# Autonomous floor scrubber-dryer

**Who needs it**
- Public hospitals, stations and schools, which buy by tender, can't staff every cleaning shift. They want a robot that scrubs and dries hard indoor floors among the public.
- It sells in the middle of the market. Price counts in the tender, but so do upkeep and spare parts over many years.

**Output**
- At least 1,400 m² an hour gross, at no more than 1.2 m/s.
- 3 hours of scrubbing on a charge; recharged within 3 hours.
- 30 L of clean and 24 L of waste water.
- At least 20 kg of brush pressure until the brushes are worn out.

**Size and terrain**
- Passes an 800 mm doorway; at most 900 mm long, and 1,200 mm high with its lid shut.
- At most 170 kg empty.
- Scrubs fully laden on 6% ramps; travels over 10 mm sills.
- Lives with water, dirt and detergent.

**Safety**
- Stops short of a stair from full speed.
- Slows to 0.3 m/s near obstacles; a touch in front stops it before the contact turns hard.
- Meets IEC 63327.

**Handling**
- Can be pushed by one person when it has no power; the handle takes 700 N.
- Cleaning staff change brushes, squeegee blades and filters without tools.

**Docking stations already installed**
- 24 V, 40 A, through two contacts of 146 x 21 mm on the machine's centreline, 433 mm (minus) and 476 mm (plus) above the floor.
- Fresh water through a coupling 42 mm across, on the centreline at 365 mm.
- Waste water drains into a gully under the machine.

**Making it**
- 2,000 a year.
- We have a general metalworking, painting and assembly plant, and regular suppliers of plastic, rubber and cast parts, machined parts, electronics, drives and batteries.

---

## What the hourly area and the doorway fix

At 1 m/s, 1,400 m² an hour needs a path of 0.39 m. I take 1 m/s and two brushes that sweep 462 mm, or 1,660 m² an hour. The squeegee must be wider than that to catch water in turns. At 700 mm it leaves 50 mm on each side in the doorway.

Laden, the robot weighs 149 + 54 = 203 kg. That mass sizes the drives, the brakes and the stopping distances.

## Two small discs, with the castor between them

A single disc would have to be at least 390 mm across. Between the castor's sweep and the squeegee's lift frame there are only about 260 mm. Two 230 mm discs fit, because the castor turns in the waist between them: 194 mm from its pivot to a brush axis, less 115 for the disc and 64 for the castor's sweep, leaves about 15 mm. The price is a 2 mm gap between the discs, which splaying bristles must cover.

## Water that goes round

At 0.5 L/min, 30 L last one hour, not three. Another 60 L on the clean tank's footprint of 0.4 x 0.22 m would add nearly 0.7 m of height, and hourly refills would cost output. So waste water is filtered and used again: a filter bag, a mesh, then cartridges of 100 and 50 micron.

The clean tank stands over the axle and the waste tank ahead of it, so load moves toward the castor as water is used. Both are rotationally moulded HDPE with 8 mm walls. At 18 kPa, a broad wall of the waste tank, 0.4 x 0.4 m, carries 2.9 kN, so it has upright beads; how far it still sags and creeps is to be worked out. The upper float stops the blower at 24 L, and a floating ball shuts the air path if that fails.

## Wheels that push, and a castor that must stay down

A 6% ramp asks 203 x 9.81 x 0.06 = 119 N, and I allow 100 N for drag. On 200 mm wheels that is 11 Nm each; the hub motors give 14 Nm.

One driven, steered front wheel would be cheaper. But with only the clean tank full it would carry about a fifth of the weight, some 330 N, and would need a friction of over 0.6 on a wet ramp. Two hub motors at the rear and a free castor avoid this, and turn the robot on the spot.

With 30 L of clean water I estimate the centre of mass 75 mm ahead of the axle and 395 mm high. The castor then lifts at 9.81 x 75 / 395 = 1.9 m/s². The brushes' pressure and a slope both lower this, so the driver is limited to 0.5 m/s², and to 0.2 on slopes. On a 6% ramp the weight's 132 Nm, less 64 for the brushes and 42 for the slope, leave 26 Nm, enough for 0.37 m/s². Two anti-tip rollers ride 12 mm above the floor behind the axle.

## Energy for three hours

Blower 350 W, brushes 260 W, traction 80 W and electronics, pumps and valves 70 W make 760 W, or 2,280 Wh in three hours. The 80 W assume an average drag of about 60 N on level floors, not the 100 N that size the motors. Lead-acid cells would weigh about 80 kg and break the mass limit. A 23 kg LiFePO4 pack of 25.6 V and 105 Ah gives 2,419 Wh at 90% depth, or 3.2 hours. It stands low between the wheels. A shift uses 89 Ah, which 40 A put back in 2.2 hours.

## Brushes pressed by weight and a spring

Two parallel links, 150 mm long, keep the deck level as it drops 42 mm. The actuator runs on to its 75 mm end switch and squeezes a 1.3 N/mm spring on a sliding plunger. With about 157 N of deck weight, new brushes press with 260 N. After 16 mm of wear 239 N remain. A rigid lift would lose its pressure with the first wear.

Each brush needs about 130 N x 0.35 x 0.086 m = 3.9 Nm; its gearmotor is rated at 4.5 Nm. The deck doesn't tilt sideways, so the bristles take up cross fall.

The deck is stainless steel 304, because it is always wet. The ABS shroud is moulded.

## A squeegee that follows and lets go

The squeegee trails on an arm that swings 18 degrees each way on two 6003 bearings, and it rocks 2.5 degrees on a lengthwise pin. Even with all of its 9 kg at the blade, the lift needs 88 x 345 / 115 = 264 N of the actuator's 750 N.

The bowed beam is die-cast A380, since channel, hose stub and screw bosses come out of one tool. It hangs in open slots under spring-loaded knobs. I estimate that a snagged end slips free at 140 N, before the arm bends.

## Stopping before stairs and people

Two cliff sensors look at the wheel tracks about 470 mm ahead of the castor. Rated torque gives 280 N, or 1.38 m/s². From 1 m/s the robot stops in 362 mm, plus 50 mm for a 50 ms delay. Down a 6% ramp the slope takes 119 N of that force, which leaves 0.79 m/s² and a stop in about 680 mm. So the driver holds the robot to 0.75 m/s there, for 355 mm plus 38, at the cost of some output on ramps.

A pneumatic edge in front gives 40 mm. From 0.3 m/s a stop at 2.5 m/s² takes 18 mm, plus 15 mm of delay. It needs 25 Nm a wheel, against 35 at peak, and a tyre friction of about 0.5. Down a 6% ramp the same grip leaves 1.9 m/s² and a stop in 39 mm with the delay, which leaves almost no margin, so the robot must go slower there. A steel rail backs the bumper, but it must pass over the castor wheel. In front it therefore lies above the edge, and the bumper's wall carries the load up to it.

On the flanks the edge gives less than 8 mm. Near people the driver therefore holds turns to 0.15 rad/s, or some 10 seconds for a quarter turn. The flanks' front ends, 0.32 m ahead of the axle, then move sideways at 0.05 m/s. That takes 2.4 mm in the 50 ms of delay, and 1 mm more while rated torque, 70 Nm on about 20 kg m², stops the turn.

The stop button opens the contactor that feeds every drive, and the wheel brakes set. A lever at each wheel frees its brake for pushing. While one is up, a proximity switch keeps the drives dead. But the levers stay up by themselves, and then nothing holds the robot on a ramp. Nobody can push at the handle and hold two levers down beside the wheels, so this need is missed: the brakes have to free from the handle, and to set when the person lets go of it. Still to be worked out are a hand lever, the way of its two cables down to the wheels, springs in place of the levers' detents, and the force that these ask of one hand.

## Frame and skin at 2,000 a year

Laser-cut, bent and welded steel needs no dies at this volume. The floor plate is 10 mm S235 and the rails are 6 mm; bolted 4 mm side frames carry shelf, tanks and covers. The handle is gravity die-cast A356 on an 8 mm S355 yoke. With 700 N in the middle of the grip, each ear bears 350 x 220 / 427 = 180 MPa. With all of it at one end, one ear bears 700 x 172 / 427 = 282 MPa, under the steel's 355.

The large covers are injection-moulded ABS, about 4 mm thick, because they need bosses, sensor seats and drafted recesses that sheet forming can't give in one piece. The rear panel holds the charging contacts and is flame-retardant ABS.

Motors, actuators, pumps, sensors, computer and battery are bought, so a tender's spares stay available.

## Wet on the left, dry on the right

Pumps, outlets and valves sit on the left, boards and traction driver on the right. A tray under the tanks drains spills through the floor plate. Thick power leads run short, mostly under the shelf; most signal cables climb on the right. There are loops at the lid and both lifts. The 35 mm suction hose bends with the squeegee.

## Building and servicing it

Weld and coat the chassis; fit wheels, castor and deck; then battery, switchgear and side frames. The shelf is lowered in with tanks, blower and actuators. Covers follow, then the squeegee.

Brushes hang on magnets and slide out under the bumper's flanks. Eight thumb screws free the blades, two knobs the squeegee, and the filters lift out under the lid. Changing the battery means taking out the shelf: a workshop job.

## Check against the brief

- **Output:** met, 1,660 m²/h at 1 m/s. The gap between the discs is to be tested.
- **Run time and charging:** 3.2 h and 2.2 h by calculation. At the full 100 N of drag, or with 6% of the pack's capacity lost to age, the run time would fall just short of 3 h, so it is to be tested, and a larger pack or a weaker blower has to make up for it.
- **Water:** 30 L and 24 L by calculation, but only to the nearest litre; the fill is to be measured.
- **Brush pressure:** met by calculation, 24 kg at full wear against 20.
- **Size:** met, 700 of 800 wide, 815 of 900 long and about 1,070 of 1,200 mm high.
- **Mass:** met, 149 of 170 kg.
- **Ramp:** met on torque, 11 of 14 Nm; starts are slow, to keep the castor down.
- **Sills:** to be tested. The rollers clear them by 2 mm, but a laden start against one takes nearly all of the motors' peak torque.
- **Stairs:** about 410 of 470 mm on the level, and 390 down a ramp at the lower speed; to be tested.
- **Touch in front:** 33 of 40 mm on the level; the lower speed for ramps is still to be set; slowing to 0.3 m/s, wet grip and the bumper's wall are to be tested. On the flanks a slow turn stops in 3.4 mm by calculation, of less than 8; whether so thin an edge trips in time is to be tested. The slow turns cost time in tight corners.
- **Handle:** the yoke holds 700 N, at 282 of 355 MPa; the whole path is to be pull-tested.
- **Pushing without power:** missed, as it isn't safe on ramps. The levers free both brakes, but don't set them when the person lets go; the force is to be tested.
- **Tool-free changes:** met, by magnets, thumb screws and lift-out filters.
- **Dock sizes:** met, contacts of 146 x 21 mm at 433 and 476 mm, coupling of 42 mm at 365 mm. The buyer must still say whether the docks reach the pack's charging voltage, about 28 V, and where the gully lies.
- **Water and detergent, IEC 63327:** to be tested.
- **Price:** not costed.

The model doesn't have the brakes' release at the handle, which is due before the robot is sold: it still has the levers at the wheels.

design.py (build123d, millimetres) builds the pieces and their assembly, and ends with product, the parts list, where each made piece names the folder of its shop programs. Its other words: bodies: what moves as one, the first standing still; joins: how the copies of a body hold; joints: a tree, each at 0 in the pose drawn; stops: copies that meet at the end of a range; loops: pins that close a linkage; rolls: how it runs on the floor; springs: their two ends; cables: drawn only; order: each copy with the way it comes from, and how far; show: about six seconds of the product at work; along: threaded on before the wire is fixed; carries: the load of its use; yearly: how many are made in a year; spec: the ratings, loads, sizes and flows of such a product; drives: what moves each axis; tools: tool points with their payload. Part 1 of 6:

FILE: design.py
"""Autonomous floor scrubber-dryer with two disc brushes, in its travelling pose: deck and squeegee raised, lid shut."""

import math
from bisect import bisect
from functools import cache
from itertools import accumulate

from build123d import *

# Frame: x to the robot's right, y forward, origin on the floor, a little ahead of the drive axle. Covers and chassis are built about this origin.

X, Y, Z = Vector(1, 0, 0), Vector(0, 1, 0), Vector(0, 0, 1)
SIDES = (-1, 1)
CUT, KEEP = Mode.SUBTRACT, Mode.INTERSECT
CLEAR = {3: 3.4, 4: 4.5, 5: 5.5, 6: 6.6, 8: 9, 10: 11}  # clearance holes, ISO 273 medium
TAP_DRILL = {3: 2.5, 4: 3.3, 5: 4.2, 6: 5, 8: 6.8, 10: 8.5, 12: 11}
PITCH = {3: 0.5, 4: 0.7, 5: 0.8, 6: 1, 8: 1.25, 10: 1.5, 12: 1}  # M12 is the fine thread of a sensor's barrel
PANEL_HOLE = 22.5  # IEC 60947-5-1, for 22 mm controls
PILOT, BOSS_D = 3.4, 8.4  # for 4.2 mm thread-forming screws
# Where an M5 screw holds a moulding to steel, it tightens on a collar sleeve as long as the wall is thick. Bumper and skirt have wide holes, for the scatter of their shrinkage
SLEEVE_BORE, SLEEVE_D, COLLAR_D, COLLAR_T, SLEEVE_HOLE, WIDE_HOLE, THIN_WALL = 5.3, 7, 12, 1, 7.5, 8.5, 3
SPRING_WASHER = (4.3, 8, 0.5)  # DIN 137 A 4, pressed flat


def at(point, normal):
    """A place whose z axis is the normal; its y axis points up where it can."""
    normal = Vector(normal).normalized()
    return Plane(point, x_dir=X if abs(normal.Z) > 0.99 else Z.cross(normal), z_dir=normal).location


def slope(degrees):
    return math.tan(math.radians(degrees))


# ---------------------------------------------------------------- sizes of the skin
WALL, SEAM, DRAFT = 4, 0.8, 1.5
WAIST_Y = 80  # the body is widest here
# z, half width, rear y, front y, fullness of the rear and of the front (2 is an ellipse)
SKIN = [(140, 318, -214, 424, 2.4, 3.3), (290, 314, -214, 415, 2.4, 3.2), (440, 309, -214, 405, 2.4, 3.0), (590, 300, -213, 393, 2.4, 2.8),
        (740, 284, -210, 379, 2.4, 2.6), (890, 262, -202, 361, 2.4, 2.4), (1040, 235, -189, 340, 2.4, 2.3)]
TOP_Z, TOP_TILT, RIM_DEPTH = 950, 14, 18
TOP = Pos(0, WAIST_Y, TOP_Z) * Rot(-TOP_TILT, 0, 0)  # the sloping top: lid, handle and yoke are built in it
UP, AHEAD = Plane(TOP).z_dir, Plane(TOP).y_dir
ARCH = [(-262, 914), (-203, 867), (-110, 783), (-18, 690), (45, 613), (132, 488), (220, 345), (303, 195), (345, 112)]  # y, z of the line between light and dark
STEP_LINE, STEP_HIGH, STEP_OUT = 374, 23, 14  # the arched step lies in the plane y + z = STEP_LINE
BAND_W, BAND_OUT = 33, 1.2  # the light covers rise in a band along the arch
CREASE_DEEP = 0.7  # the step runs out as a crease down the side covers
PANEL_FRONT_Y, COVER_FOOT_Z, SLOT_TOP_Z, FRONT_SEAM_Y = 45, 196, 205, 84

# front cover
FASCIA = dict(top=625, half_top=118, half_foot=178, deep=10)
DEPTH_CAMERA = at((0, 356, 775), Y)
SCOOP_Z, SCOOP_SIZE, CAMERA_TILT = 532, (108, 106), 35
SCOOP_FOLD = Vector(0, 358, 553)
TILT_CAMERA = at(SCOOP_FOLD, (0, math.cos(math.radians(CAMERA_TILT)), -math.sin(math.radians(CAMERA_TILT)))) * Pos(0, 21, 0)
SPEAKER = at((0, 393, 452), Y)
FRONT_PROBES = [at((s * 68, 391, 400), Y) for s in SIDES]
PROBE_SEAT, PROBE_WINDOW, CAMERA_WINDOW, CAMERA_PITCH = (52, 32), (42, 22), (56, 16), 76

# side covers
STRAP_Y, STRAP_TAP_X = -178, 40  # rear face of the straps that carry the rear covers, and their tapped holes
SIDE_WALL = 4.3  # the melt has far to run
COVER_GAP = 1.2  # between the two side covers: it takes the scatter of frames and mouldings, and the gates' scars
FRAME_X, FRAME_T, YOKE_T = 206, 4, 8  # inner face and thickness of the side frames, and the yoke that bears the handle
SIDE_SCREWS = [(246, 222), (196, 348), (101, 497), (22, 602)]  # y, z
FLANK_PROBE, SIDE_CAMERA = (299, 221, 268), (310, 96, 226)
HOSE_SLOT, HOSE_SLOT_W, HOSE_SLOT_DEEP = ((-108, 535), (160, 267)), 46, 36
HOSE_ENTRY = (148, 279)
HOSE_CLIP, CLIP_HIGH, CLIP_FOOT_T = at((-271.6, 22, 405), (-0.99, -0.15, 0.03)) * Rot(0, 0, 45), 23, 2  # on a pad in the middle of the trough
SOCKET, SOCKET_HOLE, SOCKET_CAP_D = at((-164, -178.35, 587), (-0.45, -0.89, 0.03)), 24.5, 50  # for the charger's plug, under a round flap in the left cover
COVER_SCREW_X, COVER_SCREW_Z, REAR_PROBE_Z, REAR_PROBE_D = 80, 846, 598, 18
COVER_SPACER_LONG = 12
# Each side cover slides on with the slot of a rib over a washer on the third strap, which holds its rear edge both ways
HOOK_X, HOOK_Z, HOOK_T, HOOK_GAP, HOOK_WASHER_D, HOOK_WASHER_T = (26, 165), 607, 1.6, 14, 25, 1.5
HOOKS = [at((s * STRAP_TAP_X, STRAP_Y, REAR_PROBE_Z), -Y) for s in SIDES]
LAP_W, LAP_DEEP, LAP_PRESS = 8, 9, 2.1  # a sponge seal reaches so far to each side of a seam and so deep under the skin, and its bead is squeezed by so much

# rear panel
RECESS_Y = STRAP_Y - WALL
T_HEAD, T_STEM_W = dict(w=358, z0=289, z1=387), 135
GRIP = dict(w=146, z0=503, z1=563, y=-217, slot_z=538, slot_y=-188)
BAR_SIZE, BAR_ZS, BAR_SEAT_Y, BAR_SCREW_X = (146, 21, 10), (433, 476), -220, 45
PORT_HOLE, BAR_SLEEVE_D = 20.5, 7  # brass sleeves carry the current and the screws' force through the wall
LOCK_Z, PORT_Z, PANEL_SCREW_Z = 513, 365, 255
REAR_CAMERA = at((0, GRIP["slot_y"], 551), -Y)
PEDAL_NOTCH_Z = 240  # with the pedal folded down, the panel comes off over its bracket
# On each flank, countersunk screws hold the rear panel's foot and shoulder and the side cover's foot to pillars: x of the head, y, z, and the pillar's length
FLANK_FIXINGS = [(313.9, 40, 207, 100), (316.1, 64, 207, 100), (294.4, -39, 385, 80)]
VENT = dict(y=-28, z=290, long=44, high=1.8, pitch=4.5, count=9)

# upper body, lid and handle, in the sloping top's frame
HATCH = dict(w=350, long=396, r=90, y=21)  # all that is lifted out of the tanks passes through it
FILL_Z, FILL_BOW, FILL_HALF, FILL_W, FILL_WINDOW_W, SLIT_HALF = 895, 4, 54, 46, 32, 63
# height, half width, rear y, front y
LID = [(1, 232, -272, 272), (16, 229, -270, 265), (23, 224, -266, 224), (45, 209, -256, 206), (54, 190, -240, 188)]
LID_TOP, LID_WALL = LID[-1][0], 3
LID_ANGLE = 70
HINGE_Y, HINGE_Z, HINGE_BLOCK_W, HINGE_LEAF_Y = -292, -2, 150, -228
HINGE_EARS, HINGE_EAR_SIZE = [at((s * (HINGE_BLOCK_W / 2 + 4), -180, 1021), -Z) for s in SIDES], (3.2, 6)  # they stand on the rim beside the hinge block
HINGE_X, HINGE_FIXED_XS, HINGE_MOVING_XYS, HINGE_LEAF_T = 38, (10, 24), ((-24, -220), (-10, -262)), 6
SCREEN_Y, SCREEN_GLASS, SCREEN_BODY, STOP_Y = -20, (258, 172), (230, 150), -165  # the opening takes a 10.1 inch module of 229 x 149
GLASS_T, TAPE_T = 2, 0.8  # foam tape lets lid and glass grow apart
SCREEN_SEAT = Pos(0, SCREEN_Y, LID_TOP - GLASS_T - TAPE_T)
BUTTONS, LAMPS = [(-160, y) for y in (-70, -20, 30)], [(160, y) for y in (-10, 20)]
LINER_Z, LINER_SCREWS = 14, [(s * 120, y) for s in SIDES for y in (-140, 110)]
HANDLE_Z, GRIP_W, GRIP_H, HANDLE_END = -42, 28, 25, (206, -138)
HANDLE_REAR_Y, HANDLE_ARCS = -336, [(440, 27), (74, 63), (40, 55), (40, -55)]  # radius and turn, from the middle to an end
HANDLE_SCOOP, HANDLE_SCOOP_SIZE, HANDLE_SCOOP_DEEP = (211, -30, 938), (62, 56), 1.2  # a shallow oval round each of its ends
THUMB_X, THUMB_LEAD_Z = 126, 968
KEY = at((0, -320, -82), -Y)
KEY_SCREW_X, KEY_SCREW_Z, KEY_SPACER_LONG, KEY_STUD_LONG, YOKE_REAR_Y = 38, -68, 50, 12, -258

# skirt and bumper: z, half width, rear or front y
FLOOR_Z, FLOOR_T, FLOOR_FRONT_Y = 160, 10, 414  # top of the floor plate
SKIRT = [(40, 320, -271), (170, 317, -268), (186, 316, -249), (195, 313, -231)]
SKIRT_ARCH = [(-290, 163), (-225, 162), (-195, 156), (-172, 141), (-157, 121), (-143, 103), (-118, 89), (-70, 78), (-25, 75)]  # y, z of the squeegee's opening
TAIL_Z = 174  # top of the tail plate
SKIRT_SCREWS = [(s * x, y) for s in SIDES for x, y in ((86, -186), (265, -108))]
BUMPER = [(36, 319, 451), (116, 317, 448), (120, 314, 444), (150, 312, 441), (164, 303, 429)]
BUMPER_FOOT = [(124, 60), (348, 60), (392, 36), (540, 36)]  # y, z: on each flank a brush, 46 high, slides out under it
FLANK_STEP_Z, FLANK_STEP_Y, BUMPER_SEAM_Y = 142, 300, 356  # the step rises along the flanks
BUMPER_REAR_Y, EDGE_HIGH = 104, 30
EDGE_OUT = (8, 48)  # at the flanks and in front
EDGE_LEAD_D, EDGE_LEAD = 6, at((60, BUMPER[0][2] - 1, BUMPER[0][0] + EDGE_HIGH / 2), -Y)  # the safety edge's lead comes through the bumper here
BUMPER_SCREWS = [(s * x, y) for s in SIDES for x, y in ((278, 135), (256, 295), (120, 402))]
BUMPER_RAIL = dict(z=78, t=6, w=24, half=313, front=442.4)  # it lies behind the bumper's wall, by 1 at the flanks and 3 in front, over the castor's wheel


# ---------------------------------------------------------------- ways to build
def quarter(a, b, n, lean_a=0.0, lean_b=0.0, steps=8):
    """Even points on a quarter of a superellipse, from (a, 0) to (0, b). The leans give draft at its two ends."""
    fine = []
    for k in range(401):
        c, s = (abs(f(k * math.pi / 800)) ** (2 / n) for f in (math.cos, math.sin))
        fine.append(Vector((a - lean_a * b * s) * c * (k < 400), (b - lean_b * a * c) * s))
    run = [0, *accumulate((q - p).length for p, q in zip(fine, fine[1:]))]
    spots = [(bisect(run, s := run[-1] * k / steps) - 1, s) for k in range(1, steps)]
    return [fine[0], *(fine[i] + (fine[i + 1] - fine[i]) * ((s - run[i]) / (run[i + 1] - run[i])) for i, s in spots), fine[-1]]


def half_ring(points, first, last):
    """A curve through even points with its end directions, closed by a chord."""
    ways = [Vector(first).normalized() * (points[1] - points[0]).length, Vector(last).normalized() * (points[-1] - points[-2]).length]
    return Wire([Edge.make_spline(points, ways, parameters=list(range(len(points))), scale=False), Edge.make_line(points[-1], points[0])])


def section(part, z, half, rear, front, n_rear=2.4, n_front=2.4, inset=0.0, waist=WAIST_Y):
    """The body's outline at height z: "whole", or its "front", "rear" or "right" half with draft toward that side."""
    a, back, ahead, lean = half - inset, waist - rear - inset, front - waist - inset, slope(DRAFT)
    if part in ("front", "rear"):
        way = 1 if part == "front" else -1
        q = quarter(a, ahead, n_front, lean) if way > 0 else quarter(a, back, n_rear, lean)
        return half_ring([Vector(s * p.X, waist + way * p.Y, z) for s, ps in ((1, q), (-1, q[-2::-1])) for p in ps], (-lean, way, 0), (-lean, -way, 0))
    lean *= part == "right"
    right = [Vector(p.X, waist - p.Y, z) for p in quarter(a, back, n_rear, 0, lean)[::-1]] + [Vector(p.X, waist + p.Y, z) for p in quarter(a, ahead, n_front, 0, lean)[1:]]
    if part == "right":
        return half_ring(right, (1, lean, 0), (-1, lean, 0))
    curve = half_ring(right, X, -X).edges().filter_by(GeomType.BSPLINE)[0]
    return Wire([curve, curve.mirror(Plane.YZ)])


@cache
def skin(part, inset=0.0):
    return Solid.make_loft([section(part, *row, inset=inset) for row in SKIN])


def rounded(place, w, h, r):
    with BuildSketch(Plane(place)) as sketch:
        if r * 2 < min(w, h):
            RectangleRounded(w, h, r)
        elif w == h:
            Circle(r)
        else:
            SlotOverall(max(w, h), min(w, h), rotation=90 * (h > w))
    return sketch.sketch


def pocket(floor, w, h, r, deep=60, draft=3, grow=0.0):
    """The room of a drafted pocket that stands on its floor; with grow, the outside of a wall so thick round it."""
    rings = [rounded(floor * Pos(0, 0, z), w + 2 * g, h + 2 * g, r + g).wire() for z, g in ((-grow, grow), (deep, grow + (deep + grow) * slope(draft)))]
    return Solid.make_loft(rings, ruled=True)


def peg(foot, d, long, draft=1):
    """A drafted boss or core pin, d across at its foot."""
    return Solid.make_cone(d / 2, d / 2 + long * slope(draft), long, Plane(foot))


def across(points, curve=(), half=400):
    """A prism across the robot, from corners (y, z); the curve runs from the last corner to the first."""
    with BuildPart() as prism:
        with BuildSketch(Plane.YZ):
            with BuildLine():
                Polyline(*points, close=not curve)
                if curve:
                    Spline(points[-1], *curve, points[0])
            make_face()
        extrude(amount=half, both=True)
    return prism.part


def drill(places, d, deep, above=0.0):
    """Holes in the piece being built, each down the z axis of its place."""
    add([Solid.make_cylinder(d / 2, deep + above, Plane(place * Pos(0, 0, -deep))) for place in places], mode=CUT)


def turned(profile):
    """A body of revolution about z, from corners (diameter, z)."""
    with BuildPart() as body:
        with BuildSketch(Plane.XZ):
            Polygon(*((d / 2, z) for d, z in profile), align=None)
        revolve(axis=Axis.Z)
    return body.part


def blind_tap(place, d, thread, deep):
    """The room of a blind tapped hole, with the drill's point."""
    core = TAP_DRILL[d]
    return place * turned([(0, 0.5), (d, 0.5), (d, -thread), (core, -thread), (core, -deep), (0, -deep - 0.3 * core)])


def shell(outside, room, keep, windows):
    """A moulded shell: its outer body less its windows and its room, as far as it lies on its side of the parting."""
    with BuildPart() as piece:
        add(outside)
        if windows:
            add(windows, mode=CUT)
        add(keep, mode=KEEP)
        add(room, mode=CUT)
    return piece.part.solid()


def dark_zone(gap, xs=(-340, 0, 340)):
    """All that lies behind and under the arch. It draws in toward the sides, as draft for the side covers."""
    rings = []
    for x in xs:
        out = (gap + (300 - abs(x)) * slope(1)) / math.sqrt(2)
        line = [Vector(x, y + out, z + out) for y, z in ARCH]
        corners = [line[-1], Vector(x, line[-1].Y, 60), Vector(x, -330, 60), Vector(x, -330, line[0].Z), line[0]]
        rings.append(Wire([Edge.make_spline(line), *(Edge.make_line(p, q) for p, q in zip(corners, corners[1:]))]))
    return Solid.make_loft(rings, ruled=True)


def banded(part, inset=0):
    return skin(part, inset).fuse(skin(part, inset - BAND_OUT) & dark_zone(BAND_W - inset))


def panel_zone(gap, xs=(-345, 0, 345)):
    """All that lies under the arched step and behind the rear panel's upright edges."""
    rings = []
    for x in xs:
        out = gap + abs(x) * slope(1)
        line, front = STEP_LINE + out * math.sqrt(2), PANEL_FRONT_Y + out
        rings.append(Wire.make_polygon([(x, -340, 50), (x, front, 50), (x, front, line - front), (x, -340, line + 340)]))
    return Solid.make_loft(rings, ruled=True)


def below_top(height):
    return Solid.make_box(1200, 1400, 1200, Plane(TOP * Pos(-600, -700, height - 1200)))


def seam_line(gap):
    """The upright seam between front cover and upper body, as corners (y, z); it leans a little, for draft."""
    return [(FRONT_SEAM_Y + gap + (z - 550) * slope(1), z) for z in (100, 1100)]


# ---------------------------------------------------------------- covers
FRONT_SCREWS = [at((s * 228, y - FRAME_T, z), -Y) for y, z in ((348, 262), (274, 700)) for s in SIDES]
SPEAKER_HOLE_D, SPEAKER_HOLES = 8, [SPEAKER * Pos(x, 0, 0) for x in (-13, 0, 13)]


def fascia(grow):
    """The front's trapezoid recess, with sloping sides."""
    rings = []
    for y, out in ((330, grow - 22), (440, grow + 22)):
        with BuildSketch(Plane(at((0, y, 0), Y))) as ring:
            foot, top = FASCIA["half_foot"] + out + 8, FASCIA["half_top"] + out
            Polygon((-foot, 150), (foot, 150), (top, FASCIA["top"] + out), (-top, FASCIA["top"] + out), align=None)
            fillet(ring.vertices().group_by(Axis.Y)[-1], 45 + out)
        rings.append(ring.sketch.wire())
    return Solid.make_loft(rings, ruled=True).cut(skin("front", FASCIA["deep"] + grow))


def scoop(grow):
    """The folded pocket from which the tilted camera looks at the floor."""
    y, z = SCOOP_FOLD.Y - grow / math.cos(math.radians(CAMERA_TILT)), SCOOP_FOLD.Z
    fold = across([(y, z), (y + 60 * slope(CAMERA_TILT), z + 60), (460, z + 60), (460, z - 100), (y + 100 * slope(18), z - 100)])
    return pocket(at((0, 345, SCOOP_Z), Y), *SCOOP_SIZE, 22, 80, 2, grow) & fold


@cache
def front_cover_form():
    seats = [(DEPTH_CAMERA, 108, 50, 22), *((p, *PROBE_SEAT, 16) for p in FRONT_PROBES), (SPEAKER * Pos(0, 0, -2), 52, 26, 13)]
    with BuildPart() as outside:
        add(banded("front"))
        add(fascia(0), mode=CUT)
        add([scoop(0), *(pocket(*seat) for seat in seats)], mode=CUT)
    with BuildPart() as room:
        add(banded("front", WALL))
        add(fascia(WALL), mode=CUT)
        add([scoop(WALL), *(pocket(*seat, grow=WALL) for seat in seats)], mode=CUT)
        feet = [screw * Pos(0, 0, -FRAME_T) * Rot(180, 0, 0) for screw in FRONT_SCREWS]
        add([peg(foot, BOSS_D, 45).cut(peg(foot, PILOT, 18, -0.55)) for foot in feet], mode=CUT)
    with BuildPart() as keep:
        add(across([*seam_line(SEAM), (520, 1100), (520, 100)]) & across([(0, SLOT_TOP_Z + 3), (530, SLOT_TOP_Z - 3), (530, 1200), (0, 1200)], half=390))
        add(dark_zone(SEAM), mode=CUT)
    windows = [Solid.make_box(1200, 1400, 400, Plane(TOP * Pos(-600, -700, -RIM_DEPTH - SEAM))),
               pocket(DEPTH_CAMERA * Pos(0, 0, -7), *CAMERA_WINDOW, 8, 10, 1), pocket(at(TILT_CAMERA.position - Y * 14 + Z * 1, Y), CAMERA_WINDOW[0], 13, 6.5, 24, 1),
               *(pocket(p * Pos(0, 0, -7), *PROBE_WINDOW, 11, 10, 0.5) for p in FRONT_PROBES)]
    return outside.part, room.part, keep.part, windows


def camera_screws(place):
    return [place * Pos(s * CAMERA_PITCH / 2, 0, 0) for s in SIDES]


def make_front_cover():
    with BuildPart() as cover:
        add(shell(*front_cover_form()))
        drill(camera_screws(DEPTH_CAMERA) + camera_screws(TILT_CAMERA), CLEAR[3], 6, 1)
        drill(SPEAKER_HOLES, SPEAKER_HOLE_D, 8, 1)
    return cover.part


def hose_slot(grow):
    """The trough in the left side cover in which the drain hose is stowed."""
    (y0, z0), (y1, z1) = HOSE_SLOT
    floor = at((228, (y0 + y1) / 2, (z0 + z1) / 2), X) * Rot(0, 0, -45)
    return pocket(floor, math.hypot(y1 - y0, z1 - z0) + HOSE_SLOT_W - 4, HOSE_SLOT_W - 4, HOSE_SLOT_W / 2 - 2, 100, 1.5, grow).cut(skin("right", HOSE_SLOT_DEEP + grow))


def hook_rib():
    """A shelf on the side cover's inside that bears on the third strap, with a slot for the washer."""
    rings = []
    for x in HOOK_X:
        g = (x - HOOK_X[0]) * slope(0.52)
        front, top, under = STRAP_Y - 0.75 + g, HOOK_Z + HOOK_T / 2 + g, HOOK_Z - HOOK_T / 2 - g
        rings.append(Wire.make_polygon([(x, y, z) for y, z in ((-230, top), (front, top), (front, under), (-230, under))]))
    slot = pocket(at((STRAP_TAP_X + HOOK_WASHER_D / 2, STRAP_Y - HOOK_GAP - HOOK_WASHER_T / 2, HOOK_Z), -X), HOOK_WASHER_T + 0.5, 8, 0.5, 30, 2)
    return Solid.make_loft(rings, ruled=True).cut(slot)


@cache
def side_cover_form(with_hose):
    """The right side cover; the left one is its mirror image with the hose's trough."""
    seats = [(at(FLANK_PROBE, X), *PROBE_SEAT, 16), (at(SIDE_CAMERA, X), 34, 34, 17)]
    feet = [at((FRAME_X + FRAME_T, y, z), X) for y, z in SIDE_SCREWS]
    with BuildPart() as outside:
        add(skin("right"))
        add([*(pocket(*seat) for seat in seats), *(peg(foot * Pos(0, 0, 3), 9, 120, 0.7) for foot in feet)], mode=CUT)
        crease = across([(y, line - y) for y, line in ((30, STEP_LINE + 8), (220, STEP_LINE + 8), (220, STEP_LINE - STEP_HIGH), (30, STEP_LINE - STEP_HIGH))])
        add(crease.cut(skin("right", CREASE_DEEP)), mode=CUT)
        if with_hose:
            clip = Plane(HOSE_CLIP)
            pad = peg(at(clip.origin - X * 3, X), 22, 6, 2).split(clip, Keep.BOTTOM)
            add(hose_slot(0).cut(pad.mirror(Plane.YZ)), mode=CUT)
    with BuildPart() as room:
        add(skin("right", SIDE_WALL))
        add([*(pocket(*seat, grow=WALL) for seat in seats), *(peg(foot, 15, 120, 0.7) for foot in feet)], mode=CUT)
        add(pocket(at((COVER_SCREW_X - 6, STRAP_Y - COVER_SPACER_LONG - 6.1, COVER_SCREW_Z), X), 12, 12, 1, 24, 0.6), mode=CUT)  # a flat seat for the rear screw's spacer
        _, y, z, long = FLANK_FIXINGS[1]
        add([hook_rib(), peg(at((FRAME_X + FRAME_T + long, y, z), X), 10, 5, 10)], mode=CUT)
        if with_hose:
            add(hose_slot(WALL), mode=CUT)
    keep = Solid.make_box(400, 900, 1000, Plane((COVER_GAP / 2, -400, 100))).cut(Solid.make_cylinder(REAR_PROBE_D / 2 + 0.3, 40, Plane(at((0, -190, REAR_PROBE_Z), -Y))))
    with BuildPart() as zone:
        add(dark_zone(0, (0, 340)))
        add(panel_zone(SEAM, (0, 345)), mode=CUT)
        add(Solid.make_loft([Wire.make_polygon([(x, y, z) for y, z in ((-400, 0), (400, 0), (400, top), (-400, top))]) for x in (-10, 350) for top in [COVER_FOOT_Z + (x - 300) * slope(1)]], True), mode=CUT)
    windows = [Solid.make_box(380, 880, 980, Plane((-5, -390, 110))).cut(zone.part),
               pocket(at(FLANK_PROBE, X) * Pos(0, 0, -7), *PROBE_WINDOW, 11, 10, 0.5), peg(at(SIDE_CAMERA, X) * Pos(0, 0, -7), 24.4, 10, 0.5),
               *(Solid.make_cylinder(CLEAR[4] / 2, 6, Plane(foot * Pos(0, 0, -2))) for foot in feet)]
    if with_hose:
        windows.append(pocket(at((262, *HOSE_ENTRY), X) * Rot(0, 0, -45), 68, 39, 19.5, 24, 1))
    return outside.part, room.part, keep, windows


COUNTERSINK = 9  # for ISO 10642 M4
COVER_SCREWS = [at((s * COVER_SCREW_X, -195.8, COVER_SCREW_Z), -Y) for s in SIDES]
FLANK_SCREWS = [at((s * x, y, z), X * s) for x, y, z, _ in FLANK_FIXINGS for s in SIDES]
PANEL_FLANK_SCREWS, COVER_FOOT_SCREWS = FLANK_SCREWS[:2] + FLANK_SCREWS[4:], FLANK_SCREWS[2:4]


def countersunk(place):
    return place * turned([(0, 4), (COUNTERSINK + 8, 4), (CLEAR[4], (CLEAR[4] - COUNTERSINK) / 2), (CLEAR[4], -8), (0, -8)])


def side_cover(with_hose):
    with BuildPart() as cover:
        add(shell(*side_cover_form(with_hose)))
        add([countersunk(COVER_SCREWS[1]), countersunk(COVER_FOOT_SCREWS[1])], mode=CUT)
    return cover.part


def make_right_cover():
    return side_cover(False)


def make_left_cover():
    with BuildPart() as cover:
        add(side_cover(True).mirror(Plane.YZ))
        drill([SOCKET], SOCKET_HOLE, 8, 1)
        drill([HOSE_CLIP], PILOT, 10, 1)
    return cover.part


def panel_body(inset):
    """The rear panel's body: it stands out from the skin, and comes back to it in an arched step."""
    def tilted(line, out, fuller):
        points = []
        for k in range(9):
            z = line
            for _ in range(4):
                low, high = next((p, q) for p, q in zip(SKIN, SKIN[1:]) if z <= q[0])
                half = low[1] + (high[1] - low[1]) * (z - low[0]) / (high[0] - low[0])
                p = quarter(half - inset, WAIST_Y - SKIN[1][2] + out - inset, SKIN[0][4] + fuller, slope(DRAFT))[k]
                z = line - (WAIST_Y - p.Y)
            points.append(Vector(p.X, WAIST_Y - p.Y, z))
        ring = points + [Vector(-p.X, p.Y, p.Z) for p in points[-2::-1]]
        return half_ring(ring, (-0.06, -1, 1), (-0.06, 1, -1))

    z, half, rear, front, n, _ = SKIN[0]
    foot = section("rear", z, half, rear - STEP_OUT, front, n + 0.1, inset=inset)
    return Solid.make_loft([foot, tilted(STEP_LINE - STEP_HIGH - STEP_OUT + inset / 2, STEP_OUT, 0.1), tilted(STEP_LINE + 14 + inset * 0.9, -5, -0.03)], ruled=True)


def t_recess(grow):
    head = at((0, RECESS_Y, (T_HEAD["z0"] + T_HEAD["z1"]) / 2), -Y)
    return [pocket(head, T_HEAD["w"], T_HEAD["z1"] - T_HEAD["z0"], 16, 60, 5, grow), pocket(at((0, RECESS_Y, 230), -Y), T_STEM_W, 160, 6, 60, 4, grow)]


def grip_recess(grow):
    high, middle = GRIP["z1"] - GRIP["z0"], (GRIP["z1"] + GRIP["z0"]) / 2
    rings, side = [], 0.55 * grow
    for y, g in ((GRIP["y"] + grow, side), (GRIP["y"] - 30, side + 2)):
        with BuildSketch(Plane(at((0, y, middle), -Y))) as ring:
            Rectangle(GRIP["w"] + 2 * g, high + 2 * g)
            fillet(ring.vertices().group_by(Axis.Y)[0], 42 + g)
            fillet(ring.vertices().group_by(Axis.Y)[-1], 3 + g)
        rings.append(ring.sketch.wire())
    slot = pocket(at((0, GRIP["slot_y"] + grow - side, (GRIP["slot_z"] + GRIP["z1"]) / 2 - 0.5), -Y), GRIP["w"] - 8, GRIP["z1"] - GRIP["slot_z"] - 2, 4, 45, 1, side)
    return [Solid.make_loft(rings, ruled=True), slot]


def vents():
    """An oval of slots on each flank."""
    middle = (VENT["count"] - 1) / 2
    return [pocket(at((s * 284, VENT["y"] + k * 0.5, VENT["z"] + k * VENT["pitch"]), X * s), VENT["long"] * math.sqrt(1 - ((k - middle) / (middle + 1.5)) ** 2), VENT["high"], VENT["high"] / 2, 30, 0.6)
            for s in SIDES for k in range(VENT["count"])]


BAR_SCREWS = [at((s * BAR_SCREW_X, BAR_SEAT_Y + WALL, z), Y) for z in BAR_ZS for s in SIDES]
PANEL_SCREWS = [at((s * STRAP_TAP_X, RECESS_Y, PANEL_SCREW_Z), -Y) for s in SIDES]
LOCK_SCREW, PORT = at((0, GRIP["y"], LOCK_Z), -Y), at((0, RECESS_Y, PORT_Z), -Y)


@cache
def rear_panel_form():
    seats = [(at((0, BAR_SEAT_Y, z), -Y), BAR_SIZE[0] + 4, BAR_SIZE[1] + 4, 6, 20, 2) for z in BAR_ZS]
    with BuildPart() as outside:
        add(panel_body(0))
        add(Solid.make_box(SEAM, 60, 440, Plane((-SEAM / 2, -250, 180))).cut(panel_body(0.4)), mode=CUT)  # the seam down its middle
        for cutter in [*t_recess(0), pocket(at((0, RECESS_Y + 0.4, 310), -Y), SEAM, 76, 0.3, 1, 5), *grip_recess(0), *(pocket(*seat) for seat in seats)]:
            add(cutter, mode=CUT)
    with BuildPart() as room:
        add(panel_body(WALL))
        for cutter in [*t_recess(WALL), *grip_recess(WALL), *(pocket(*seat, WALL) for seat in seats), peg(at((0, STRAP_Y, LOCK_Z), -Y), 11, 37)]:
            add(cutter, mode=CUT)
        _, y, z, long = FLANK_FIXINGS[2]
        add([pocket(at((s * (FRAME_X + FRAME_T + long + 6.07), y + 4, z), -Y), 12, 8, 1, 24, 0.6) for s in SIDES], mode=CUT)  # flat seats for the upper pillars
    keep = panel_zone(0) & across([(-350, COVER_FOOT_Z - 2), (100, COVER_FOOT_Z + 3), (100, 800), (-350, 800)])
    holes = [(LOCK_SCREW, CLEAR[5], 42), *((p, SLEEVE_HOLE, 7) for p in PANEL_SCREWS), *((p, CLEAR[3], 7) for p in camera_screws(REAR_CAMERA)),
             *((p * Pos(0, 0, -WALL) * Rot(180, 0, 0), BAR_SLEEVE_D + 0.2, 7) for p in BAR_SCREWS)]
    windows = [*(peg(p * Pos(0, 0, -deep), d, deep + 1, 0.5) for p, d, deep in holes), pocket(REAR_CAMERA * Pos(0, 0, -7), *CAMERA_WINDOW, 8, 8, 1),
               pocket(at((0, RECESS_Y + 8, PEDAL_NOTCH_Z - 40), -Y), T_STEM_W + 2, 80, 2, 40, 0.6)]
    return outside.part, room.part, keep, windows


def make_rear_panel():
    with BuildPart() as panel:
        add(shell(*rear_panel_form()))
        add(vents(), mode=CUT)
        drill([PORT], PORT_HOLE, 6, 1)
        add([countersunk(p) for p in PANEL_FLANK_SCREWS], mode=CUT)
    return panel.part


def fill_slot(y, w, half=FILL_HALF):
    """The bowed oval of the fill inlet, w high, seen from the rear."""
    bow_deep = FILL_BOW * (half / FILL_HALF) ** 2
    with BuildSketch(Plane(at((0, y, FILL_Z), -Y))) as oval:
        with BuildLine() as bow:
            ThreePointArc((-half, -bow_deep), (0, 0), (half, -bow_deep))
        SlotArc(bow.edge(), w)
    return oval.sketch


def fill_plug(y0, y1, w, draft=0.6, half=FILL_HALF):
    return Solid.make_loft([fill_slot(y0, w, half).wire(), fill_slot(y1, w + 2 * (y0 - y1) * slope(draft), half).wire()], ruled=True)


def upper_body_ports():
    """Openings in the upper body's rear: the fill inlet, the handle's two ends in their scoops, the throttle's lead, the key housing's two spacers and its lead."""
    end = TOP * Pos(HANDLE_END[0] + 1, -170, HANDLE_Z)
    key = TOP * Pos(KEY_SCREW_X, -267, KEY_SCREW_Z)
    scoops = [pocket(at((s * HANDLE_SCOOP[0], *HANDLE_SCOOP[1:]), -Y), *HANDLE_SCOOP_SIZE, 27, 130, 0.6).cut(skin("whole", HANDLE_SCOOP_DEEP)) for s in SIDES]
    return [fill_plug(-180, -225, FILL_WINDOW_W), *scoops,
            *(pocket(at((s * end.position.X, -62, end.position.Z), -Y), 32, 38, 15, 90, 0.6) for s in SIDES),
            peg(at((THUMB_X, -160, THUMB_LEAD_Z), -Y), 6, 30, 0.6),
            *(peg(at((x, -180, key.position.Z), -Y), 17, 40, 0.6) for x in (-KEY_SCREW_X, 0, KEY_SCREW_X))]


HINGE_SCREWS = [at((s * HINGE_X + x, HINGE_LEAF_Y, -WALL - YOKE_T), -Z) for s in SIDES for x in HINGE_FIXED_XS]
DECK_SCREWS = [at((s * 196, y, 0), Z) for s in SIDES for y in (-95, 95)]  # under the lid
LID_WAY, LID_WAY_D = TOP * Pos(0, -265, 0), 14  # the lid's leads come up here, close to its hinge
HEAD_XYS = [(s * 224, y) for s in SIDES for y in (-40, 40)]  # the tips of the screws that tie the yoke to the side frames
DECK_HOLES = [TOP * Pos(p.position.X, p.position.Y, 0) for p in HINGE_SCREWS] + [TOP * Pos(*xy, 0) for xy in HEAD_XYS]


@cache
def upper_body_form():
    def crown(inset):
        """The body below the sloping top, with a bevel round its rim."""
        rows = [(-inset, 243, -277, 281), (-60 - inset / 2, 303, -337, 341), (-600, 420, -460, 460)]
        return Solid.make_loft([TOP * section("whole", *row, 2.4, 2.35, inset / 2, 0) for row in rows], ruled=True)

    with BuildPart() as outside:
        add(banded("whole"))
        add(crown(0), mode=KEEP)
        add([pocket(ear, *HINGE_EAR_SIZE, 1.2, 20, 1) for ear in HINGE_EARS])
    with BuildPart() as room:
        add(banded("whole", WALL))
        add(crown(WALL), mode=KEEP)
    with BuildPart() as keep:
        add(across([(-320, 500), (480, 500), (480, 1120), (-320, 1120)], half=335))
        add(dark_zone(SEAM), mode=CUT)
        add(across([*seam_line(0), (520, 1100), (520, 100)]) & below_top(-RIM_DEPTH), mode=CUT)
    hatch = (TOP * Pos(0, HATCH["y"], 0)).position
    windows = [pocket(Pos(0, hatch.Y, 850), HATCH["w"], HATCH["long"], HATCH["r"], 180, 1) & Solid.make_box(600, 600, 40, Plane(TOP * Pos(-300, -300, -12)))]
    return outside.part, room.part, keep.part, windows


def make_upper_body():
    with BuildPart() as body:
        add(shell(*upper_body_form()))
        add(upper_body_ports(), mode=CUT)
        drill(DECK_HOLES, CLEAR[5], 6, 1)
        drill([TOP * p for p in DECK_SCREWS], SLEEVE_HOLE, 6, 1)
        drill([LID_WAY], LID_WAY_D, 6, 1)
    return body.part


def lap(band, inside, *covers):
    """A sponge seal behind a seam: its tail is stuck to the cover that goes on first, and the other presses on its bead. covers: the zone and the room of each"""
    with BuildPart() as strip:
        add(band)
        add(inside, mode=CUT)
        for zone, room in covers:
            add(zone.cut(room), mode=CUT)
    return strip.part.solids().sort_by(SortBy.VOLUME)[-1]


def region(y0, y1, z0=100, z1=1000, x0=0, x1=330):
    return Solid.make_box(x1 - x0, y1 - y0, z1 - z0, Plane((x0, y0, z0)))


def on_side(s, piece):
    return unit(piece if s > 0 else piece.mirror(Plane.YZ))


def arch_lap(part, stretch):
    xs = (-10, 340)
    light = region(-320, 400, 90, 1010, -5, 335).cut(dark_zone(SEAM / 2, xs))
    return lap(dark_zone(LAP_W, xs).cut(dark_zone(-LAP_W, xs)) & stretch, skin("right", LAP_DEEP), (light, skin(part, WALL - BAND_OUT)), (dark_zone(SEAM / 2, xs), skin("right", SIDE_WALL - LAP_PRESS)))


def make_arch_seal(s):
    strip = arch_lap("whole", region(-240, FRONT_SEAM_Y - LAP_W - 1, x0=0.2))
    return on_side(s, strip.cut(fill_plug(-170, -225, FILL_WINDOW_W + 2), region(-240, -170, 800, COVER_SCREW_Z + 6.5, COVER_SCREW_X - 7, COVER_SCREW_X + 20)))


def make_front_seal(s):
    return on_side(s, arch_lap("front", region(FRONT_SEAM_Y + LAP_W + 1, 330, SLOT_TOP_Z + 4)))


def make_rim_seal():
    def front_zone(gap):
        return across([*seam_line(-gap), (520, 1100), (520, 100)], half=350 + gap) & below_top(gap - RIM_DEPTH)

    band = front_zone(LAP_W).cut(front_zone(-LAP_W), dark_zone(BAND_W + 2)) & skin("whole", 2)
    upper = region(0, 500, 500, 1050, -340, 340).cut(front_zone(-SEAM / 2))
    return unit(lap(band, skin("whole", LAP_DEEP), (upper, upper_body_form()[1]), (front_zone(-SEAM / 2), skin("front", WALL - LAP_PRESS))))


def make_panel_seal(s):
    xs = (0, 345)
    band = panel_zone(LAP_W, xs).cut(panel_zone(-LAP_W, xs)) & region(-240, 100, COVER_FOOT_Z + 20, x0=REAR_PROBE_D / 2 + 1)
    panel = panel_zone(SEAM / 2, xs)
    strip = lap(band & skin("right", -3), skin("right", LAP_DEEP), (region(-300, 400, 90, 1010, 5, 340).cut(panel), skin("right", SIDE_WALL)), (panel, panel_body(WALL - LAP_PRESS)))
    return on_side(s, strip if s > 0 else strip.cut(hose_slot(WALL)))


def make_centre_seal():
    band = region(-240, -180, REAR_PROBE_Z + 14, 856, -LAP_W, LAP_W) & skin("whole", SIDE_WALL - LAP_PRESS)
    return unit(lap(band, skin("whole", LAP_DEEP), (region(-250, -170, 590, 870, -2 * LAP_W, 0), skin("whole", SIDE_WALL))))


def lid_body(inset):
    """The lid's faceted dome with the hinge block at its rear."""
    rows = [(z - inset * drop, *sizes, inset * thin) for (z, *sizes), drop, thin in zip(LID, (0, 0.9, 0.9, 0.6, 1), (1, 0.8, 0.8, 0.85, 0.3))]
    rows[0] = (*(2.4 * a - 1.4 * b for a, b in zip(LID[0], LID[1])), inset)
    dome = Solid.make_loft([section("whole", *row[:4], inset=row[4], waist=0) for row in rows], ruled=True)
    half, rear = HINGE_BLOCK_W / 2 - inset, HINGE_Y - 14 + inset
    block = Solid.make_loft([rounded(Pos(0, (y - 200) / 2, z), 2 * h, -200 - y, 8 - inset).wire()
                             for z, h, y in ((-21, half + 1, rear - 1), (24 - inset / 2, half, rear + 1), (LID_TOP - 1 - inset, half - 3, -244 + inset / 2))], ruled=True)
    return dome.fuse(block)


LEAF_SCREWS = [at((s * HINGE_X + x, y, 8), -Z) for s in SIDES for x, y in HINGE_MOVING_XYS]

@cache
def lid_form():
    seats = [(SCREEN_SEAT, *SCREEN_GLASS, 10, 10, 20), (Pos(0, 226, 9), 100, 48, 23, 60, 6)]
    with BuildPart() as outside:
        add(lid_body(0))
        add([pocket(*seat) for seat in seats], mode=CUT)
        add([pocket(Pos(0, SCREEN_Y + s * 98, LID_TOP - 0.8), 440, 2, 0.5, 3, 10) for s in SIDES], mode=CUT)  # the console's two seams
    with BuildPart() as room:
        add(lid_body(LID_WALL))
        add([pocket(*seat, LID_WALL) for seat in seats], mode=CUT)
        feet = [Pos(x, y, LINER_Z) for x, y in LINER_SCREWS] + [Pos(p.position + Z * HINGE_LEAF_T) for p in LEAF_SCREWS]
        add([peg(foot, BOSS_D, 40, 0.6).cut(peg(foot, PILOT, 36, -0.55)) for foot in feet], mode=CUT)
    keep = across([(-340, -14), (-285, -14), (-280, LID[0][0]), (320, LID[0][0]), (320, 100), (-340, 100)], half=280)
    windows = [pocket(Pos(0, SCREEN_Y, LID_TOP - 8), *SCREEN_BODY, 1.5, 8, 1), *(peg(Pos(x, y, LID_TOP - 6), 16, 8, 0.5) for x, y in BUTTONS),
               *(pocket(Pos(x, y, LID_TOP - 6), 22, 7, 3.5, 8, 0.5) for x, y in LAMPS)]
    return outside.part, room.part, keep, windows


def make_lid():
    with BuildPart() as lid:
        add(shell(*lid_form()))
        drill([Pos(0, STOP_Y, LID_TOP)], PANEL_HOLE, 6, 1)
    return lid.part


def tiers(part, rows, n, inset, waist=WAIST_Y):
    """Half a body of straight tiers through rows (z, half width, far y); with inset, the room in it, open below."""
    rings = []
    for k, (z, half, far) in enumerate(rows):
        drop = inset * (1 if k == len(rows) - 1 else 0.5)
        rings.append(section(part, z - drop, half, far, far, n, n, inset * (0.45 if k == len(rows) - 1 else 0.95), waist))
    return Solid.make_loft(rings, ruled=True)


@cache
def skirt_form():
    top = SKIRT[-1][0]
    feet = [Pos(x, y, TAIL_Z) for x, y in SKIRT_SCREWS]
    with BuildPart() as outside:
        add(tiers("rear", SKIRT, 2.6, 0))
        add([peg(foot * Pos(0, 0, THIN_WALL), COLLAR_D + 2, 30, 2) for foot in feet], mode=CUT)
        add(Solid.make_box(SEAM, 44, 50, Plane((-SEAM / 2, SKIRT[-1][2] - 45, top - 45))).cut(tiers("rear", SKIRT, 2.6, 0.6)), mode=CUT)  # the seam down its middle
    with BuildPart() as room:
        add(tiers("rear", SKIRT, 2.6, WALL))
        add([peg(foot, COLLAR_D + 2 + 2 * THIN_WALL, 30, 2) for foot in feet], mode=CUT)
    keep = across([SKIRT_ARCH[-1], (23, SKIRT_ARCH[-1][1]), (76, top - 6), (76, 230), (-290, 230), SKIRT_ARCH[0]], SKIRT_ARCH[1:-1])
    with BuildPart() as mouth:  # leaves a flange under the rear panel, and room for the pedal
        for z, g in ((top - 12, 0), (top + 8, 1)):
            with BuildSketch(Plane.XY.offset(z)):
                with BuildLine():
                    right = [(70 + g, -227 - g), (70 + g, -170 - g), (102, -170 - g), (108, -209 - g), (175 + g, -186 - g), (246 + g, -135 - g), (246 + g, -80), (270 + g, -80 - g), (292 + g, 0), (292 + g, 100)]
                    Polyline(*right, *((-x, y) for x, y in right[::-1]), close=True)
                make_face()
        loft(ruled=True)
    return outside.part, room.part, keep, [mouth.part, *(Solid.make_cylinder(WIDE_HOLE / 2, 6, Plane(foot * Pos(0, 0, -2))) for foot in feet)]


def make_rear_skirt():
    return shell(*skirt_form())


@cache
def bumper_form():
    top = BUMPER[-1][0]
    rows = [(BUMPER[0][0] - 8, *BUMPER[0][1:]), *BUMPER[1:]]
    (step, half, front), (_, thin, back) = BUMPER[1:3]
    flank = [(step - 14, half - 0.4, front - 0.4), (FLANK_STEP_Z - 4, half - 1.2, front - 1.2), (FLANK_STEP_Z + 2, thin - 4, back - 4)]
    bodies = []
    for inset in (0, WALL):
        end = FLANK_STEP_Y - inset
        bodies.append(tiers("front", rows, 3.3, inset).fuse(tiers("front", flank, 3.3, inset) & across([(85, step - 8), (end + 40, step - 8), (end - 10, top), (85, top)])))
    seams = across([(BUMPER_SEAM_Y, 20), (BUMPER_SEAM_Y + 1.2, 20), (BUMPER_SEAM_Y + 1.2, step + 2), (BUMPER_SEAM_Y, step + 2)]).cut(tiers("front", rows, 3.3, 0.5))
    keep = across([(BUMPER_REAR_Y - 14, top + 30), (BUMPER_REAR_Y - 14, top - 14), (BUMPER_REAR_Y + 16, 100), *BUMPER_FOOT, (540, top + 30)])
    mouth = pocket(Pos(0, 190, top - 8), 532, 408, 180, 20, 2).fuse(pocket(Pos(0, 100, top - 7), 532, 200, 5, 20, 2))
    holes = [Solid.make_cylinder(WIDE_HOLE / 2, 8, Plane((x, y, top - 6))) for x, y in BUMPER_SCREWS]
    return bodies[0].cut(seams), bodies[1], keep, [mouth, *holes]


def make_bumper():
    with BuildPart() as bumper:
        add(shell(*bumper_form()))
        drill([EDGE_LEAD * Rot(180, 0, 0)], EDGE_LEAD_D, 8, 2)
    return bumper.part


def handle_path():
    """The grip's middle line, from the robot's middle to its right end."""
    with BuildLine() as path:
        end, heading = Vector(0, HANDLE_REAR_Y), X
        for radius, turn in HANDLE_ARCS:
            arc = JernArc(end, heading, radius, turn)
            end, heading = Vector((arc @ 1).X, (arc @ 1).Y), arc % 1
        Line(end, (end.X, HANDLE_END[1]))
    return path.wire()


def handle_casting():
    path = Pos(0, 0, HANDLE_Z) * handle_path()
    with BuildPart() as handle:
        with BuildSketch(Plane(at((0, HANDLE_REAR_Y, HANDLE_Z), X))) as grip:
            w, h = GRIP_W / 2, GRIP_H / 2
            Polygon((w, 0), (w - 2, h), (2 - w, h), (-w, 0), (2 - w, -h), (w - 2, -h), align=None)
            fillet([v for v in grip.vertices() if abs(v.Y) > 1], 8)
        sweep(path=path)
        mirror(about=Plane.YZ)
    return handle.part


THUMB_LEVER = at((THUMB_X, -316, HANDLE_Z - GRIP_H / 2), -Z)
HANDLE_TAPS = [*((at((s * HANDLE_END[0], HANDLE_END[1], HANDLE_Z), Y), 8, 20, 23) for s in SIDES), (THUMB_LEVER, 5, 10, 12)]  # place, thread, its depth, the drill's depth


def make_handle():
    with BuildPart() as handle:
        add(handle_casting())
        add([blind_tap(*tap) for tap in HANDLE_TAPS], mode=CUT)
    return handle.part


@cache
def key_housing_form():
    top = HANDLE_Z - GRIP_H / 2 - 0.3

    def shield(inset):
        rings = []
        for y, g in ((-352, -inset), (-250, 2 - inset)):
            with BuildSketch(Plane(at((0, y, 0), -Y))) as ring:
                right = [(50 + g * 0.7, -97.5 - g), (72 + g * 1.1, top - 12), (88 + g * 2.4, top + g - 2)]
                Polygon(*right, *((-x, z) for x, z in right[::-1]), align=None)
                fillet(ring.vertices().group_by(Axis.Y)[0], 22 + g)
                fillet(ring.vertices().group_by(Axis.Y)[2], 25 - g)
                fillet(ring.vertices().group_by(Axis.Y)[-1], max(1.5 + g / 2, 0.5))
            rings.append(ring.sketch.wire())
        face = across([(-342 + inset, top + 10), (-340 + inset, top - 16), (-312 + inset * 1.3, -110), (-240, -110), (-240, top + 10)])
        return Solid.make_loft(rings, ruled=True) & face

    niche = (KEY * Pos(0, -12, 0), 37, 60, 18.5, 40, 2)
    feet = [at((s * KEY_SCREW_X, YOKE_REAR_Y - KEY_SPACER_LONG, KEY_SCREW_Z), -Y) for s in SIDES]
    with BuildPart() as outside:
        add(shield(0))
        add(pocket(*niche), mode=CUT)
    with BuildPart() as room:
        add(shield(2.5))
        add(pocket(*niche, 2.5), mode=CUT)
        add([peg(foot, BOSS_D, 40, 0.6).cut(peg(foot, PILOT, 28.5, -0.55)) for foot in feet], mode=CUT)
    keep = Solid.make_box(280, 160, 140, Plane((-140, -400, -160))).cut(TOP.inverse() * skin("whole", -0.5))
    return outside.part, room.part, keep, []


def make_key_housing():
    with BuildPart() as housing:
        add(shell(*key_housing_form()))
        drill([KEY], PANEL_HOLE, 5, 1)
    return housing.part


@cache
def slit_plate_form():
    """A silicone membrane with a cross slit, on a collar that reaches into the clean tank."""
    with BuildPart() as outside:
        add(fill_plug(-170, -215, FILL_W - 0.5, -0.6) & skin("whole", -BAND_OUT - 2.5))
        add(skin("whole", -BAND_OUT), mode=CUT)
        add(fill_plug(-109, -204, FILL_WINDOW_W + 1, 0.001) & skin("whole", -BAND_OUT - 1))
    room = fill_plug(-100, -215, FILL_WINDOW_W - 4, -0.6) & skin("whole", -BAND_OUT - 0.2)
    slits = fill_plug(-190, -215, 3, 0.5, SLIT_HALF).fuse(pocket(at((0, -189, FILL_Z), -Y), 3, 25, 1.5, 27, 0.5))
    return outside.part, room, slits


def make_slit_plate():
    outside, room, slits = slit_plate_form()
    with BuildPart() as plate:
        add(outside)
        add(room, mode=CUT)
        add(slits, mode=CUT)
    return plate.part


WHEEL_D, WHEEL_X, TYRE_W, AXLE_PCD, AXLE_PILOT = 200, 250, 50, 60, 25
# With 30 L in the clean tank the centre of mass lies 75 ahead of the axle and 395 high: the castor stays down to 1.8 m/s2,
# the motors' rated torque gives 1.5, and the traction driver's ramp is set to 0.5. On a slope, which the inertial sensor reports, it is 0.2, for the brushes' pressure unloads the castor.
AXLE_Y = -20
BRAKE_LEVER_LONG, BRAKE_LEVER_TURN, BRAKE_GRIP_LONG = 125, 12, 70  # they point forward, and their grips are reached in front of the wheels
BRAKE_SENSOR_R, BRAKE_SENSOR_D, BRAKE_SENSOR_LONG = 75, 12, 30  # a proximity switch in each rail sees the lever while the brake is free to set
RAIL_X, RAIL_T, SHELF_Z = 200, 6, 450
REAR_PLATE_Y, REAR_PLATE_T, REAR_PLATE_FOOT, TAIL_T = -104, 8, 43, 6  # they bear a foot on the pedal
# Two anti-tip rollers ride 12 above the floor, clear of the 10 mm sill that the castor takes. They meet it at a tilt of 11 degrees, from which the robot falls forward again.
HEEL_Y, HEEL_Z, HEEL_W = -86, 37, 19
CASTOR_Y, CASTOR_HIGH, CASTOR_D, CASTOR_TRAIL = 380, 100, 75, 25
PIN_D, BUSH_D, PIN_PLAY, LUG_EYE_D = 10, 12, 0.1, 10.2
BRUSH_X, BRUSH_Y, BRUSH_D, DECK_Z, DECK_T = 116, 225, 230, 112, 6
LINK_LONG, LINK_HALF, LINK_RISE, TOWER_Y, LINK_ZS = 150, 35, 8, 305, (182, 242)
MAST_Y = TOWER_Y - LINK_LONG * math.cos(math.radians(LINK_RISE))
MAST_RISE = LINK_LONG * math.sin(math.radians(LINK_RISE))
LINK_GAP, LIFT_GAP, LUG_GAP = 1.5, 1.8, 21.2  # room for a bush's flange or an actuator's eye, and for the scatter of welding
MAST_HALF, TOWER_HALF = LINK_HALF - FRAME_T - LINK_GAP, LINK_HALF + LINK_GAP
DECK = Pos(0, BRUSH_Y, DECK_Z)
LIFT_Y, LIFT_Z, LIFT_HALF, LIFT_ANGLE, LIFT_EYE, LIFT_TOP = 40, 104, 150, 8, (-75, 114), 125
RAISED = Pos(0, LIFT_Y, LIFT_Z) * Rot(-LIFT_ANGLE, 0, 0) * Pos(0, -LIFT_Y, -LIFT_Z)  # the squeegee's pieces are built as they stand on the floor
SWING_Y, SWING_STOP_R, SWING_TRACK_W, SPRING_POST_X = -50, 47, 11.5, 90
SWING_ANGLE = 18  # further, the support wheels would meet the bristle strip
BOW_Y, BOW_R, BEAM_W, BEAM_Z, BEAM_ANGLE = 355, 656, 36, (22, 61), 30.3
BLADE_T, BLADE_HIGH, BLADE_SPAN, STRAP_T = 4, 56, 700, 2
BLADE_BEND = 4  # the blades reach so far below the support wheels
BEAM_TOP, ARM_T, ARM_GAP = BEAM_Z[1], 5, 2
ARM_Z = BEAM_TOP + 14  # the arm passes over the bristle strip with the squeegee 25 below the floor
ROCK_Y, ROCK_BLOCK, ROCK_ANGLE = -206, (60, 50, 25), 2.5  # the rear face and the sizes of the block in which the squeegee rocks about a lengthwise pin
ROCK_Z, ROCK_STOP_X, ROCK_PLAY = ARM_Z + ARM_T + 15, 20, 1.5
# The beam hangs in two slots that are open to the rear. Each star knob seats on a sleeve, and a disc spring clamps the carrier with 400 N, so that it slips at 120 N:
# the blades drag with 50 N in all, and a snagged end comes free at 140 N, or 45 Nm, which puts 50 MPa into the rocker's pin.
KNOB_SLEEVE, KNOB_SLOT_W = (9, 6), 9.5
LIFT_WEB_Z = ARM_Z + ARM_T + ARM_GAP
STUD_ANGLES, STUD_Z = (-27.5, -21, -12, -4, 4, 12, 21, 27.5), 39
KNOB_XY, BLOCK_X, BLOCK_SIZE, STEM_Y, ROLLER_X, ROLLER_D = (118, -272), 181, (58, 72, 15), -205, 160, 50
BLOCK_SCREW_Y = -256
GUARD_XY, GUARD_D, GUARD_Z, SHOULDER_HOLE = (320, -138), 60, 26.5, 8.3
ACTUATOR_Z = 424  # both actuators hang from the shelf at this height
PLUNGER_D, PLUNGER_WALL, SPRING_SEAT = 25, 2.4, (26, 37, 2)  # a tube over each actuator's rod, and the shim rings DIN 988 on which its spring sits
MAST_TOP, DECK_EYE = Vector(0, MAST_Y, LINK_ZS[1] + MAST_RISE), Vector(0, 182, 141)
SQUEEGEE_EYE = (RAISED * Pos(FRAME_T / 2 - LIFT_HALF, *LIFT_EYE)).position
DECK_ACTUATOR = Pos(0, DECK_EYE.Y, ACTUATOR_Z)
SQUEEGEE_ACTUATOR = Pos(SQUEEGEE_EYE.X, SQUEEGEE_EYE.Y, ACTUATOR_Z) * Rot(0, 0, 180)
STRAP_ZS, COVER_STRAP_T = (PANEL_SCREW_Z, LOCK_Z, REAR_PROBE_Z, COVER_SCREW_Z), 5
BATTERY = dict(w=260, long=200, high=225, x=16, y=35, pad=4, posts=-78)  # it stands right of the middle, beside the clean tank's outlet
BATTERY_STRAP_Y, BATTERY_STRAP_W, BATTERY_STRAP_T, BATTERY_STRAP_FOOT, BATTERY_STOP_X = 56, 90, 3, 29, 122  # the strap is flat bar
TANK_HALF, TANK_WALL, TANK_EDGE_R, TANK_DRAFT = 200, 8, 15, 1  # the waste tank bears 18 kPa of vacuum
TANK_BEAD_X, TANK_BEAD_R, TANK_BEAD_DEEP = 98, 20, 4  # upright beads stiffen the broad walls
TRAY_T, TRAY_HIGH, TRAY_PLAY, TRAY_DRAIN = 2.5, 40, 2.2, (-55, -104)
TANK_Z, CLAMP_PAD_T = SHELF_Z + 8, 4  # the tanks stand on the tray's ribs
CLEAN = dict(y0=-126, y1=96, top=930, rear_r=70, front_r=28, clamp_y=68)  # 30 L up to the fill inlet
WASTE = dict(y0=103, y1=318, top=860, rear_r=28, front_r=70, clamp_y=128)  # 24 L up to the upper float
MOUTH_D, CLEAN_MOUTH = 120, (-100, -12)
